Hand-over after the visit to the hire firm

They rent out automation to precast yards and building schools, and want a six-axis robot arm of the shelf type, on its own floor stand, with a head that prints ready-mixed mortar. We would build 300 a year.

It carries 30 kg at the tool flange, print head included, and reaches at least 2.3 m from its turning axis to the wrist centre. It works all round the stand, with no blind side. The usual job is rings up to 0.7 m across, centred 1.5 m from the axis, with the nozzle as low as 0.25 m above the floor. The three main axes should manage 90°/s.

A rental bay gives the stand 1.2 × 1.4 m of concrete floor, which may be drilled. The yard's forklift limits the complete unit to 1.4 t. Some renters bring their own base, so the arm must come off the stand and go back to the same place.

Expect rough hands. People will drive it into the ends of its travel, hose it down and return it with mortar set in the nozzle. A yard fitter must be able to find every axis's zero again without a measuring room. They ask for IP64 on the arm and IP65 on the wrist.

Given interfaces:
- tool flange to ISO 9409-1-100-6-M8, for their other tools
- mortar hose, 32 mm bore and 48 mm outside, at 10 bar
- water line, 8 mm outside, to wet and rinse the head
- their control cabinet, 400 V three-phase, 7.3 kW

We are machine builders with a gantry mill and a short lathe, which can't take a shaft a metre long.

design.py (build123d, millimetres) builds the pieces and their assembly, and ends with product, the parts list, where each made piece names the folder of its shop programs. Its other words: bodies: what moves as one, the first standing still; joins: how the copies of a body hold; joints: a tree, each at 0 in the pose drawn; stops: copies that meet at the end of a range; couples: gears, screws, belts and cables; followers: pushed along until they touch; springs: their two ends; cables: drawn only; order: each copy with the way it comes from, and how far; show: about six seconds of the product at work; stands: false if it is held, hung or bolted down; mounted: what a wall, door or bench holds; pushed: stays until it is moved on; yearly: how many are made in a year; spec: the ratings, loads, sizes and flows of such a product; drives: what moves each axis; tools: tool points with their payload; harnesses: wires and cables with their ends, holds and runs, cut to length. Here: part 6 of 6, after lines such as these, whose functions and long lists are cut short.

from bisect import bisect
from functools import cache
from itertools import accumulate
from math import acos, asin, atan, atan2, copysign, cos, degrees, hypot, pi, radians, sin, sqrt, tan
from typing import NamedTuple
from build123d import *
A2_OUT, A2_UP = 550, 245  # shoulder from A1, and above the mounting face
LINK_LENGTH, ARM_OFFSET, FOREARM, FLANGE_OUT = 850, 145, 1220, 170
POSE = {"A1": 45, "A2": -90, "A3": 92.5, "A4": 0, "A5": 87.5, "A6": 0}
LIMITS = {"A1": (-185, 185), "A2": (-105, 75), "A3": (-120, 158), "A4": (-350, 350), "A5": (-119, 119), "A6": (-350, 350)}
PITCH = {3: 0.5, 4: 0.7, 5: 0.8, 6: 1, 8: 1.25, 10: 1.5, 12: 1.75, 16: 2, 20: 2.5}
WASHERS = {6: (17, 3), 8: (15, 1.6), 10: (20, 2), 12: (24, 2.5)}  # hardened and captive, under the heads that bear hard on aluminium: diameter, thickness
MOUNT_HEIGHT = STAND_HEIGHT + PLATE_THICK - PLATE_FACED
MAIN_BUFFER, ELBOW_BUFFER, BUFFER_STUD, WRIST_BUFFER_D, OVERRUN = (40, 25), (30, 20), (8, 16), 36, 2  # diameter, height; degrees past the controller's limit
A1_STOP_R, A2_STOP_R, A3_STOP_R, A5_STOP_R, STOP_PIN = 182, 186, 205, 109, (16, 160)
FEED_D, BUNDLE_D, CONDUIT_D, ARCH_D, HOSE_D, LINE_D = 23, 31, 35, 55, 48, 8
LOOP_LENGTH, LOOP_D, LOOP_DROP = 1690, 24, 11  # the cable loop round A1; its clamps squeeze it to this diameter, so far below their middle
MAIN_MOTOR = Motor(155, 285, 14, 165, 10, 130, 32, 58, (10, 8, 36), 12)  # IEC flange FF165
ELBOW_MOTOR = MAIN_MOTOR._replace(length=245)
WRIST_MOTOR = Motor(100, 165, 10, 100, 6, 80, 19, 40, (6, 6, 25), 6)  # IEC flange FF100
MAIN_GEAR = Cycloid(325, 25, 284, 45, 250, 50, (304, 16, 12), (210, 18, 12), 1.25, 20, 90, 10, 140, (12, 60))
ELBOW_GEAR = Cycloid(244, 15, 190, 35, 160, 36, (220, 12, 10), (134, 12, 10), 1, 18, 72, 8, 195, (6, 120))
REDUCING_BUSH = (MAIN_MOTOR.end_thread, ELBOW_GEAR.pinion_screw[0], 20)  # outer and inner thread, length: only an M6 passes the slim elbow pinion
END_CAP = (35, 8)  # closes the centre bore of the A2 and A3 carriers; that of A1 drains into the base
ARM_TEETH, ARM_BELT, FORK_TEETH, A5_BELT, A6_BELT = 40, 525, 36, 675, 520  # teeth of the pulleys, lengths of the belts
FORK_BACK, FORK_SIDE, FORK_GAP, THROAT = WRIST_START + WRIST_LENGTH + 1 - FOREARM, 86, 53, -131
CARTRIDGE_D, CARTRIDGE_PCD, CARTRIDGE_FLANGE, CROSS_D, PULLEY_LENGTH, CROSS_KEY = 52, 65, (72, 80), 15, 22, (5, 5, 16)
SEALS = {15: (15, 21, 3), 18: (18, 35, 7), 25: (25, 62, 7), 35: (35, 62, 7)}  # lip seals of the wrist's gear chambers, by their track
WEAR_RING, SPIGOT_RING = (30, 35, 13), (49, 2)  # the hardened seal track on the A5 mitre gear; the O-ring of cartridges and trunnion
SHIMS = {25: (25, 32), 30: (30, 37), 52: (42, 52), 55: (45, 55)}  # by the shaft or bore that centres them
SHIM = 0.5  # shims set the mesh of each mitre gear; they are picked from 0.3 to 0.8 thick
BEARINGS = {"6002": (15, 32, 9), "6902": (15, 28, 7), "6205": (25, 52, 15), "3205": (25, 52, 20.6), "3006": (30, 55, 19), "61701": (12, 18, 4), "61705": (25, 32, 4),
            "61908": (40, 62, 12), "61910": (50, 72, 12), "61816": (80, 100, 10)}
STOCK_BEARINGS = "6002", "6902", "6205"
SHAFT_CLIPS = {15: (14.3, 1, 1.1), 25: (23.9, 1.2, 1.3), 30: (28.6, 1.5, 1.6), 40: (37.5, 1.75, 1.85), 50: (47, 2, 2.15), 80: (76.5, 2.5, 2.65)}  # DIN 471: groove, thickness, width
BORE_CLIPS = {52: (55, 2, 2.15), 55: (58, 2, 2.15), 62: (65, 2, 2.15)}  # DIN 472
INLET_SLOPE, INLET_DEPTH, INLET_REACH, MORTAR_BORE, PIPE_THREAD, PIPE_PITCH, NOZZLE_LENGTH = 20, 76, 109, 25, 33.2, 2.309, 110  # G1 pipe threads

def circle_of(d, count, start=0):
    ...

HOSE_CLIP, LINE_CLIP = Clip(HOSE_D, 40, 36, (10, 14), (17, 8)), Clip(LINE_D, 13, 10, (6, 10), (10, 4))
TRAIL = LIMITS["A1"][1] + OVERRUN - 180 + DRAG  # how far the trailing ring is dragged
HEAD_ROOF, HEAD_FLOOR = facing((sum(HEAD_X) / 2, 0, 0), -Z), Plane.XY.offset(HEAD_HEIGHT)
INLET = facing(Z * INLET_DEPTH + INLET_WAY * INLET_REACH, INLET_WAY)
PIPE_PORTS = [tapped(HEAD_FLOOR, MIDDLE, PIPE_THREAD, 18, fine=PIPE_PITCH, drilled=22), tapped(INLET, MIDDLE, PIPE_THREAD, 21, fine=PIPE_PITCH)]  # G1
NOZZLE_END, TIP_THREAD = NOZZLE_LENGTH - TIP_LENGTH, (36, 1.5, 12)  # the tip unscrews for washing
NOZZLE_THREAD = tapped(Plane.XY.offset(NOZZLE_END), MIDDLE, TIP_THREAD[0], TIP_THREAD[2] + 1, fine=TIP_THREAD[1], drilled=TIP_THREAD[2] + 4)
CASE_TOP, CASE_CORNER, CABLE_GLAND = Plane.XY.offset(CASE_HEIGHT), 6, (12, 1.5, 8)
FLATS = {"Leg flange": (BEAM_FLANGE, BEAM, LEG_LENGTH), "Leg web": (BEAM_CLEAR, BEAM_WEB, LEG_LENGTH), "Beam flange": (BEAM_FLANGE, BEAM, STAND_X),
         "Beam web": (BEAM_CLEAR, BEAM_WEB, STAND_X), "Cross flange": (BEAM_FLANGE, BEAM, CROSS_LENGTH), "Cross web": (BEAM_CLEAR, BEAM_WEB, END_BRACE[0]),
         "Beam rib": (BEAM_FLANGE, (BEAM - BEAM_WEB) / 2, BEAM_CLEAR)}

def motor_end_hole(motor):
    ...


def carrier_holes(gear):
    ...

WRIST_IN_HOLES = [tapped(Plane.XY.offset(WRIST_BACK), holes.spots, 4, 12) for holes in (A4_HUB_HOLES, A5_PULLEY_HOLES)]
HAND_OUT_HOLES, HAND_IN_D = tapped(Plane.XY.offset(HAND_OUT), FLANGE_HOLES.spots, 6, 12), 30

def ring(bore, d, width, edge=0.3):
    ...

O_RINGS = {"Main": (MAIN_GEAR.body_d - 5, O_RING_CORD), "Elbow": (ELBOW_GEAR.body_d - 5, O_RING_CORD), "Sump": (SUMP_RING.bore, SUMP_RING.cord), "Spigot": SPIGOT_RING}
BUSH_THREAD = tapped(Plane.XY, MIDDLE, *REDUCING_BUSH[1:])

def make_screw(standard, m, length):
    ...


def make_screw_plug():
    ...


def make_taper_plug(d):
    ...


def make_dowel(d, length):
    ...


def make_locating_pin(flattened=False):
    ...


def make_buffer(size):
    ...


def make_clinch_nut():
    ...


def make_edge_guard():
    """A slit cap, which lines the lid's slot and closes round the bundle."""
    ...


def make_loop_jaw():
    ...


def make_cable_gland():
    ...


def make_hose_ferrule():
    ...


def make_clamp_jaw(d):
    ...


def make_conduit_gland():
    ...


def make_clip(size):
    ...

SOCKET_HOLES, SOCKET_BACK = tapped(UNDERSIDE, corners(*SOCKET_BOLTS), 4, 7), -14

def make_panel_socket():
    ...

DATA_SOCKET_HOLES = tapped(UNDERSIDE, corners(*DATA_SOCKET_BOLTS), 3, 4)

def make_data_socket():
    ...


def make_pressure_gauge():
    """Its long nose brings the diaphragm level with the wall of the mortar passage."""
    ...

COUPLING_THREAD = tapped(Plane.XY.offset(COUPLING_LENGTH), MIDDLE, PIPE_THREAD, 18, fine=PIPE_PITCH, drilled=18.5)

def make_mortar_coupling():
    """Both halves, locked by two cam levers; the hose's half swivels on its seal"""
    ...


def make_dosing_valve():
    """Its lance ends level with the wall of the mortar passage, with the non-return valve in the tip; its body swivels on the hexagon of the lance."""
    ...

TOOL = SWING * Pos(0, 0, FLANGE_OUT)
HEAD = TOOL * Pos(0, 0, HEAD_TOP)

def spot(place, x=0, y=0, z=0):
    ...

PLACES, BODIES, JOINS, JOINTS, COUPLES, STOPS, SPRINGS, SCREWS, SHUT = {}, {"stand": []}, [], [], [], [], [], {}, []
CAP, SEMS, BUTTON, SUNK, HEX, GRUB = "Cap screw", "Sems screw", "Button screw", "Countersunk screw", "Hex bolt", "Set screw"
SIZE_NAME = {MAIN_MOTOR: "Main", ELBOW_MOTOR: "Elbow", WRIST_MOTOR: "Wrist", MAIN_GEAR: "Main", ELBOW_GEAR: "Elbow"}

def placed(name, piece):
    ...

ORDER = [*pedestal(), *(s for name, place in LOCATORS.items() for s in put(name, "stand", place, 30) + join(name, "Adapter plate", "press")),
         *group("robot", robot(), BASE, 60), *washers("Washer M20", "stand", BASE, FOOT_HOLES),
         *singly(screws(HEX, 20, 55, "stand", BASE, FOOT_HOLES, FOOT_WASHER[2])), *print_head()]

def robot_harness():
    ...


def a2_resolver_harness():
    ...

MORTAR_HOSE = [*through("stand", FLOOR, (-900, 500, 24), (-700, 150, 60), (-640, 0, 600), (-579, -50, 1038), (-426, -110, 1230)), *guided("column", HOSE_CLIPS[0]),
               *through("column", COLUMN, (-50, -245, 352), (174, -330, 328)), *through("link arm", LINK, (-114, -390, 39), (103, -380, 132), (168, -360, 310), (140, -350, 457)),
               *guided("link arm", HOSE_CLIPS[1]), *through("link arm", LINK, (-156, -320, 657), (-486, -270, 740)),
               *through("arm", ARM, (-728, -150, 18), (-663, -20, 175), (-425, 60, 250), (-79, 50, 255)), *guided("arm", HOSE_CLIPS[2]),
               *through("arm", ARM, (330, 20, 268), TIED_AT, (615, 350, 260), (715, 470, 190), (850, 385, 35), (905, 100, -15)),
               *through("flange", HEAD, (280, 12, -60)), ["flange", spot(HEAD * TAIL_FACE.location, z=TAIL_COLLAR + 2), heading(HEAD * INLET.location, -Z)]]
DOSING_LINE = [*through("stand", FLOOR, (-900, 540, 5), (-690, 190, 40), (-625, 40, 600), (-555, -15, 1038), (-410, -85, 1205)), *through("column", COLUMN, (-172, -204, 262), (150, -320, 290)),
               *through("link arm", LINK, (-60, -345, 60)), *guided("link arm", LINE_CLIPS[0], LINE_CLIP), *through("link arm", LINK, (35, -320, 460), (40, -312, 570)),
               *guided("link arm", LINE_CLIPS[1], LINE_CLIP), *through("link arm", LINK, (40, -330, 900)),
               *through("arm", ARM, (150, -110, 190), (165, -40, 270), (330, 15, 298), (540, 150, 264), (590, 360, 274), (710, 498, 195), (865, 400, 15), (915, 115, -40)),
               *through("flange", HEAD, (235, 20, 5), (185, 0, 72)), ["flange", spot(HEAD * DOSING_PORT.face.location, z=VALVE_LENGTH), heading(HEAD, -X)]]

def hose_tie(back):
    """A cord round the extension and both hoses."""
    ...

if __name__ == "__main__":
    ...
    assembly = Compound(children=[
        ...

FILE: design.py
        *placed("Cap screw M4x25", make_screw("ISO4762", 4, 25)),  # Cap screw M4x25
        *placed("Cap screw M5x16", make_screw("ISO4762", 5, 16)),  # Cap screw M5x16
        *placed("Cap screw M5x20", make_screw("ISO4762", 5, 20)),  # Cap screw M5x20
        *placed("Cap screw M5x25", make_screw("ISO4762", 5, 25)),  # Cap screw M5x25
        *placed("Cap screw M5x30", make_screw("ISO4762", 5, 30)),  # Cap screw M5x30
        *placed("Cap screw M5x35", make_screw("ISO4762", 5, 35)),  # Cap screw M5x35
        *placed("Cap screw M5x40", make_screw("ISO4762", 5, 40)),  # Cap screw M5x40
        *placed("Cap screw M6x16", make_screw("ISO4762", 6, 16)),  # Cap screw M6x16
        *placed("Cap screw M6x30", make_screw("ISO4762", 6, 30)),  # Cap screw M6x30
        *placed("Cap screw M6x40", make_screw("ISO4762", 6, 40)),  # Cap screw M6x40
        *placed("Cap screw M6x45", make_screw("ISO4762", 6, 45)),  # Cap screw M6x45
        *placed("Cap screw M6x50", make_screw("ISO4762", 6, 50)),  # Cap screw M6x50
        *placed("Cap screw M6x55", make_screw("ISO4762", 6, 55)),  # Cap screw M6x55
        *placed("Cap screw M6x65", make_screw("ISO4762", 6, 65)),  # Cap screw M6x65
        *placed("Cap screw M6x120", make_screw("ISO4762", 6, 120)),  # Cap screw M6x120
        *placed("Cap screw M8x35", make_screw("ISO4762", 8, 35)),  # Cap screw M8x35
        *placed("Cap screw M8x90", make_screw("ISO4762", 8, 90)),  # Cap screw M8x90
        *placed("Cap screw M10x30", make_screw("ISO4762", 10, 30)),  # Cap screw M10x30
        *placed("Cap screw M10x35", make_screw("ISO4762", 10, 35)),  # Cap screw M10x35
        *placed("Cap screw M12x40", make_screw("ISO4762", 12, 40)),  # Cap screw M12x40
        *placed("Cap screw M12x45", make_screw("ISO4762", 12, 45)),  # Cap screw M12x45
        *placed("Cap screw M12x60", make_screw("ISO4762", 12, 60)),  # Cap screw M12x60
        *placed("Button screw M5x10", make_screw("ISO7380", 5, 10)),  # Button screw M5x10
        *placed("Button screw M5x12", make_screw("ISO7380", 5, 12)),  # Button screw M5x12
        *placed("Button screw M6x10", make_screw("ISO7380", 6, 10)),  # Button screw M6x10
        *placed("Button screw M6x12", make_screw("ISO7380", 6, 12)),  # Button screw M6x12
        *placed("Button screw M6x16", make_screw("ISO7380", 6, 16)),  # Button screw M6x16
        *placed("Screw plug", make_screw_plug()),  # Screw plug
        *placed("Taper plug", make_taper_plug(16)),  # Taper plug
        *placed("Grease plug", make_taper_plug(10)),  # Grease plug
        *placed("Locating pin", make_locating_pin()),  # Locating pin
        *placed("Flattened locating pin", make_locating_pin(flattened=True)),  # Flattened locating pin
        *placed("Stop pin", make_dowel(*STOP_PIN)),  # Stop pin
        *placed("Dowel 8x30", make_dowel(8, 30)),  # Dowel 8x30
        *placed("Buffer", make_buffer(MAIN_BUFFER)),  # Buffer
        *placed("Elbow buffer", make_buffer(ELBOW_BUFFER)),  # Elbow buffer
        *placed("Wrist buffer", ring(STOP_PIN[0], WRIST_BUFFER_D, 2 * (FORK_GAP - 0.1), 0.8)),  # Wrist buffer
        *placed("Clinch nut", make_clinch_nut()),  # Clinch nut
        *placed("Edge guard", make_edge_guard()),  # Edge guard
        *placed("Hose ferrule", make_hose_ferrule()),  # Hose ferrule
        *placed("Clamp jaw 23", make_clamp_jaw(FEED_D)),  # Clamp jaw 23
        *placed("Clamp jaw 31", make_clamp_jaw(BUNDLE_D)),  # Clamp jaw 31
        *placed("Clamp jaw 35", make_clamp_jaw(CONDUIT_D)),  # Clamp jaw 35
        *placed("Clamp jaw 55", make_clamp_jaw(ARCH_D)),  # Clamp jaw 55
        *placed("Conduit gland", make_conduit_gland()),  # Conduit gland
        *placed("Cable gland", make_cable_gland()),  # Cable gland
        *placed("Loop clamp jaw", make_loop_jaw()),  # Loop clamp jaw
        *placed("Hose clip", make_clip(HOSE_CLIP)),  # Hose clip
        *placed("Line clip", make_clip(LINE_CLIP)),  # Line clip
        *placed("Panel socket", make_panel_socket()),  # Panel socket
        *placed("Arm socket", make_panel_socket()),  # Arm socket
        *placed("Data socket", make_data_socket()),  # Data socket
        *placed("Pressure gauge", make_pressure_gauge()),  # Pressure gauge
        *placed("Dosing valve", make_dosing_valve()),  # Dosing valve
        *placed("Mortar coupling", make_mortar_coupling()),  # Mortar coupling
    ])

ORANGE, GREY, BLACK, DARK_STEEL = "#f0641e paint", "#8d9196 paint", "black paint", "blackened steel"
MADE = [
    ("ductile iron", ORANGE, ["Base", "Column"]),
    ("aluminium A356", ORANGE, ["Link arm", "Arm housing", "Extension", "Fork", "Side cover", "Swing housing"]),  # ordered from the foundry in T6
    ("aluminium 6061-T6", ORANGE, ["Wrist housing", "Motor spacer"]),
    ("aluminium 5052-H32", ORANGE, ["Column cover", "Belt cover"]),
    ("aluminium 5052-H32", BLACK, ["Case lid"]),
    ("mild steel S235", ORANGE, ["Drum lid"]),
    ("mild steel S235", BLACK, ["Cable bracket", "Tool post"]),
    ("steel DC01", BLACK, ["Drum shell", "Rear drum shell"]),
    ("steel DC01", "zinc steel", ["Connector box", "Socket plate"]),
    ("mild steel S235", "zinc steel", ["Loop bracket", "End washer"]),
    ("acetal (POM)", "black plastic", ["Cable tray", "Tube guide"]),
    ("structural steel S355", DARK_STEEL, ["Trailing ring", "Slide plate"]),
    ("case-hardening steel 16MnCr5", "steel", ["Main pinion", "Elbow pinion", "Cross shaft", "A5 mitre gear", "A6 mitre gear", "Hand mitre gear"]),
    ("alloy steel 42CrMo4", "steel", ["A4 tube", "A5 tube", "A6 shaft"]),
    ("alloy steel 42CrMo4", DARK_STEEL, ["Tool flange"]),
    ("steel C45", DARK_STEEL, ["A4 motor pulley", "A5 motor pulley", "A4 tube pulley", "A5 tube pulley", "A6 coupling", "A4 hub", "Fork pulley", "A5 pulley",
                               "Trunnion", "Bearing sleeve", "Spacer ring 40", "Spacer ring 50", "Eccentric", "Jack block", "Trailing block"]),
    ("stainless steel 304", "stainless steel", ["Mesh shim", "Gauge spring"]),
    ("aluminium 6061-T6", "aluminium", ["Cartridge", "Tool disc", "Gauge holder"]),
    ("aluminium 6061-T6", BLACK, ["Tool cup", "Tool carrier", "Board case"]),
    ("stainless steel 303", "stainless steel", ["Head block", "Hose tail", "Nozzle", "Nozzle tip", "Gauge cartridge", "Gauge pin", "Notch post"]),
    ("rubber NBR", "black rubber", ["Cover gasket", "Belt gasket", "Column gasket", "Case gasket"]),
    ("FR4", "green plastic", ["Resolver board"]),
    ("mild steel S235", GREY, [*FLATS, "Top flange", "Middle flange", "Foot plate", "Side brace", "End brace", "Adapter plate"])]


def unit(name, sold_as, finish, **grams):
    """The parts of a bought unit; the first is its outside."""
    return {f"{name} {part}": {"bought": sold_as, "material": "steel", "finish": "steel" if k else finish, "grams": mass} for k, (part, mass) in enumerate(grams.items())}


def article(sold_as, material, finish, **more):
    return {"bought": sold_as, "material": material, "finish": finish, **more}


BOUGHT = {
    **unit("Main motor", "AC servo motor 400 V 4.4 kW, 22 Nm at stall, 4000 rpm, flange FF165, keyed shaft 32 x 58, with 24 V holding brake, resolver and thermal protector", BLACK, stator=17500, rotor=5200, brake=2200, resolver=300),
    **unit("Elbow motor", "AC servo motor 400 V 2.8 kW, 12 Nm at stall, 4000 rpm, flange FF165, keyed shaft 32 x 58, with 24 V holding brake, resolver and thermal protector", BLACK, stator=11500, rotor=3800, brake=1600, resolver=300),
    **unit("Wrist motor", "AC servo motor 400 V 1.1 kW, 3.6 Nm at stall, 4500 rpm, flange FF100, keyed shaft 19 x 40, with 24 V holding brake, resolver and thermal protector", BLACK, stator=3200, rotor=1200, brake=550, resolver=120),
    **unit("Main reducer", "cycloidal reducer, size 320, 3136 Nm, with main bearings and output seal", ORANGE, case=15000, carrier=25700, crank=1100),
    **unit("Elbow reducer", "cycloidal reducer, size 110, 1078 Nm, with main bearings and output seal", ORANGE, case=6200, carrier=10000, crank=400),
    **unit("Wrist reducer", "hollow cycloidal reducer 81:1, 245 Nm, with crossed-roller bearing and seals", DARK_STEEL, case=1100, output=1800, input=900),
    **unit("Hand reducer", "cycloidal reducer 67:1, 120 Nm, with crossed-roller bearing and seals", DARK_STEEL, case=1100, output=2100, input=150),
    **{f"{ring} ring {size}": {"bought": f"BEARING {size}"} if size in STOCK_BEARINGS else article(f"sealed {'double-row angular ' * size.startswith('3')}ball bearing {size}-2RS", "steel", "steel")
       for size in BEARINGS for ring in ("Inner", "Outer")},  # the stock sizes are sealed (2RS) too
    **{name: {"bought": "{} M{}x{}".format(*size)} for name, size in SCREWS.items() if SEMS not in name},
    **{name: article(f"socket cap screw M{m}x{length}, 10.9, with captive hardened washer {WASHERS[m][0]}", "steel", DARK_STEEL) for name, (_, m, length) in SCREWS.items() if SEMS in name},
    **{f"Circlip {d}": article(f"circlip DIN 471 {d}", "spring steel", DARK_STEEL, flexible=True) for d in SHAFT_CLIPS},
    **{f"Bore circlip {d}": article(f"circlip DIN 472 {d}", "spring steel", DARK_STEEL, flexible=True) for d in BORE_CLIPS},
    **{"Key {}x{}x{}".format(*size): article("parallel key DIN 6885 A {}x{}x{}".format(*size), "steel", "steel") for size in (MAIN_MOTOR.key, WRIST_MOTOR.key, CROSS_KEY)},
    **{f"{name} belt": article(f"toothed belt HTD {length}-5M-15", "rubber CR", "black rubber") for name, length in (("Arm", ARM_BELT), ("A5", A5_BELT), ("A6", A6_BELT))},
    **{f"{name} O-ring": {"bought": "ORING {}x{}".format(*size)} for name, size in O_RINGS.items()},
    "Stop pin": {"bought": "ISO2338 {}x{}".format(*STOP_PIN)}, "Dowel 8x30": {"bought": "ISO2338 8x30"}, "Retaining washer": {"bought": "DIN6799 4", "flexible": True},
    "Locating pin": article("locating pin DIN 6321 B 16 x 22", "steel", "steel"), "Flattened locating pin": article("flattened locating pin DIN 6321 C 16 x 22", "steel", "steel"),
    "Washer M8": article("washer ISO 7092 8", "steel", "zinc steel"), "Washer M20": {"bought": "ISO7089 M20"},  # 300 HV
    **{f"Shim {d}": article(f"precision shim ring {bore} x {outside} x {SHIM}", "steel", "steel") for d, (bore, outside) in SHIMS.items()},
    "Lock washer M6": article("serrated lock washer DIN 6798 A 6.4", "spring steel", "zinc steel"),
    "Shaft seal": article("radial shaft seal DIN 3760 48x68x10", "rubber FKM", "black rubber"),
    **{f"Shaft seal {track}": article("radial shaft seal {}x{}x{}".format(*size), "rubber FKM", "black rubber") for track, size in SEALS.items()},
    "Wear ring": article("hardened inner ring IR {}x{}x{}, ground without lead for a seal".format(*WEAR_RING), "steel", "steel"),
    "End cap": article("rubber-covered sealing cap {} x {}".format(*END_CAP), "rubber NBR", "black rubber"),
    "Snap ring": article("snap ring for bores SB 72", "spring steel", DARK_STEEL, flexible=True),
    "Reducing bush": article("slotted thread reducer M{} to M{}, {} long".format(*REDUCING_BUSH), "steel", "zinc steel"),
    "Clinch nut": {"bought": "CLINCH M6"}, "Edge guard": article("slit oval cap grommet for 6 mm plate", "rubber EPDM", "black rubber"),
    "Hose ferrule": article("crimp ferrule for DN 32 mortar hose", "steel", "zinc steel"),
    "Wrist buffer": article("polyurethane spring tube 36 x 16, 90 Shore A", "TPU", "black rubber"),
    **{name: article("polyurethane stop buffer {} x {} on a steel plate with M8 stud".format(*size), "TPU", "black rubber") for name, size in (("Buffer", MAIN_BUFFER), ("Elbow buffer", ELBOW_BUFFER))},
    "Loop clamp jaw": article(f"half of a cable clamp {LOOP_D}", "PA6", "black plastic"), "Cable gland": article("EMC cable gland M12x1.5, IP68", "brass", "steel"),
    **{f"Clamp jaw {d}": article(f"half of a conduit clamp {d}", "PA6", "black plastic") for d in (FEED_D, BUNDLE_D, CONDUIT_D, ARCH_D)},
    "Conduit gland": article(f"flanged conduit gland {CONDUIT_D}", "PA6", "black plastic"), "Board spacer": article("spacer sleeve 3.2 x 6 x 6", "brass", "brass"),
    **{name: article(f"hinged steel hose clip {size.hose}, swivelling on an M{size.stud[0]} stud with a hexagon collar", "steel", finish)
       for name, size, finish in (("Hose clip", HOSE_CLIP, "#1f9e6e paint"), ("Line clip", LINE_CLIP, "zinc steel"))},
    "Screw plug": article("screw plug DIN 908 M16x1.5 with sealing ring", "steel", "zinc steel"),
    "Taper plug": article("pipe plug DIN 906 M16x1.5", "steel", "zinc steel"), "Grease plug": article("pipe plug DIN 906 M10x1", "steel", "zinc steel"),
    "Panel socket": article("heavy-duty bulkhead socket, size 16B, crimp insert 6 x 40 A 690 V and 36 x 10 A 160 V, with earth bar", "aluminium", "grey paint", grams=260),
    "Arm socket": article("heavy-duty bulkhead socket, size 16B, crimp insert 32 x 16 A 500 V, with earth bar", "aluminium", "grey paint", grams=260),
    "Data socket": article("screened flange socket M23, 6 pins, IP67", "brass", "steel", grams=50),
    "Mortar coupling": article("swivelling cam-lever mortar coupling DN 25, G1 outside and inside, 50 bar", "steel", "zinc steel"),
    "Pressure gauge": article("pressure gauge 25 bar with a flush diaphragm on a sealed nose, M16x1.5", "stainless steel", "stainless steel", grams=150),
    "Dosing valve": article("swivelling needle valve for water with a sealed lance and a non-return valve in its tip, M16x1.5", "stainless steel", "stainless steel", grams=300)}
TAPPED = {**{f"{SIZE_NAME[motor]} motor rotor": [motor_end_hole(motor)] for motor in (MAIN_MOTOR, ELBOW_MOTOR, WRIST_MOTOR)},
          **{f"{SIZE_NAME[gear]} reducer carrier": [carrier_holes(gear)] for gear in (MAIN_GEAR, ELBOW_GEAR)},
          "Wrist reducer input": WRIST_IN_HOLES, "Hand reducer output": [HAND_OUT_HOLES], "Panel socket": [SOCKET_HOLES], "Arm socket": [SOCKET_HOLES], "Data socket": [DATA_SOCKET_HOLES],
          "Head block": PIPE_PORTS, "Mortar coupling": [COUPLING_THREAD], "Nozzle": [NOZZLE_THREAD], "Reducing bush": [BUSH_THREAD]}
STUDS = {**{name: (m, PITCH[m], length) for name, (m, length) in (("Hose clip", HOSE_CLIP.stud), ("Line clip", LINE_CLIP.stud), ("Reducing bush", REDUCING_BUSH[::2]))},
         "Screw plug": (16, 1.5, 12), "Taper plug": (16, 1.5, 8), "Grease plug": (10, 1, 8), "Pressure gauge": (16, 1.5, 12), "Dosing valve": (16, 1.5, 12),
         **dict.fromkeys(("Buffer", "Elbow buffer"), (BUFFER_STUD[0], PITCH[BUFFER_STUD[0]], BUFFER_STUD[1])), "Cable gland": CABLE_GLAND, "Nozzle tip": TIP_THREAD,
         **dict.fromkeys(("Hose tail", "Mortar coupling"), (PIPE_THREAD, PIPE_PITCH, 18)), "Nozzle": (PIPE_THREAD, PIPE_PITCH, 15),
         **{name: (m, PITCH[m], length - WASHERS[m][1]) for name, (_, m, length) in SCREWS.items() if SEMS in name}}
PIECES = {**{name: {"folder": name.lower().replace(" ", "_"), "material": material, "finish": finish} for material, finish, names in MADE for name in names}, **BOUGHT}
for piece, patterns in TAPPED.items():
    PIECES[piece]["threads"] = [thread for holes in patterns for thread in holes.threads()]
for piece, (size, lead, reach) in STUDS.items():
    PIECES[piece].setdefault("threads", []).append({"male": True, "d": size, "pitch": lead, "from": [0, 0, 0], "to": [0, 0, -reach]})


def drive(axis, motor, copy, rated, peak, speed, **more):
    return {"joint": axis, "by": [f"{motor} motor stator-{copy}", f"{motor} motor rotor-{copy}"], "rated": rated, "peak": peak, "speed": speed, "brake": True, **more}


def printing(x, y, z, seconds):
    """The move that brings the wrist centre over a point of the layer, nozzle down."""
    out, high, forearm = hypot(x, y) - A2_OUT, z - MOUNT_HEIGHT - A2_UP, hypot(FOREARM, ARM_OFFSET)
    far = hypot(out, high)
    a2 = -degrees(atan2(high, out) + acos((LINK_LENGTH ** 2 + far ** 2 - forearm ** 2) / (2 * LINK_LENGTH * far)))
    a3 = degrees(acos((far ** 2 - LINK_LENGTH ** 2 - forearm ** 2) / (2 * LINK_LENGTH * forearm)) + atan2(ARM_OFFSET, FOREARM))
    angles = {"A1": POSE["A1"] + degrees(atan2(y, x)), "A2": a2, "A3": a3, "A4": 0, "A5": 90 - a2 - a3, "A6": 0}
    return {"move": {axis: round(angle - POSE[axis], 1) for axis, angle in angles.items()}, "seconds": seconds}


PURGE, LAYER = (2150, -1000, 720), [(1500 + x, y - 350, 720) for x, y in circle_of(800, 10)]

product = {
    "name": "Six-axis shelf robot with mortar print head",
    "yearly": 300,
    "pieces": PIECES,
    "bodies": BODIES,
    "joins": JOINS,
    "joints": sorted(JOINTS, key=lambda joint: (joint["name"] not in LIMITS, joint["name"])),
    "couples": COUPLES,
    "springs": SPRINGS,
    "followers": [{"joint": "trailing ring", "between": ["Trailing block-1", "Column-1"], "pushed": True}],
    "stops": [*({"joint": "trailing ring", "at": way * TRAIL, "between": [f"Buffer-{k}", "Base-1"]} for k, way in ((1, 1), (2, -1))), *STOPS],
    # stretched out, the controller keeps A2 under 4.5 rad/s2, and so the tilt on the A1 bearing under its 7 kNm; an emergency stop stays under its 14 kNm
    "drives": [drive("A1", "Main", 1, 3136, 7840, 128), drive("A2", "Main", 2, 3136, 7840, 102), drive("A3", "Elbow", 1, 1078, 2695, 128),
               drive("A4", "Wrist", 1, 230, 575, 260), drive("A5", "Wrist", 2, 220, 550, 245, **{"with": "A4"}),
               drive("A6", "Wrist", 3, 120, 244, 322, **{"with": "A4"})],  # the A6 motor turns with A5 as well
    "tools": [{"on": "Tool flange-1", "at": spot(TOOL, z=150), "payload_kg": 30}],
    "harnesses": [robot_harness(), a2_resolver_harness()],
    "cables": [{"d": HOSE_D, "finish": "black rubber", "through": MORTAR_HOSE}, {"d": LINE_D, "finish": "#d5d8de plastic", "through": DOSING_LINE}, hose_tie(12), hose_tie(24)],
    "order": ORDER,
    "show": [printing(*PURGE, 1.6), printing(*LAYER[0], 0.8), *({**printing(*LAYER[k % 10], 0.3), "steady": True} for k in range(1, 11)),
             {"move": {"A1": 35, "A2": -14, "A3": 0, "A4": 45, "A5": -30, "A6": -40}, "seconds": 1.6}, {"move": dict.fromkeys(LIMITS, 0), "seconds": 0.9}],
    "stands": False,
    "mounted": [f"Foot plate-{k + 1}" for k in range(4)],  # each on an M20 bonded anchor, which belongs to the floor
    "spec": {"grams": 679000 + 500000 + 8000, "volts": 400, "watts": 7300, "mates": [["Tool flange-1", "PCD 100"]],  # grams: robot, pedestal (estimated) and print head
             "flows": [{"of": "mortar", "bar": 10, "in": spot(HEAD * INLET.location, z=40), "out": spot(HEAD * HEAD_FLOOR.location, z=NOZZLE_LENGTH - 30), "bore": 20}]},
}
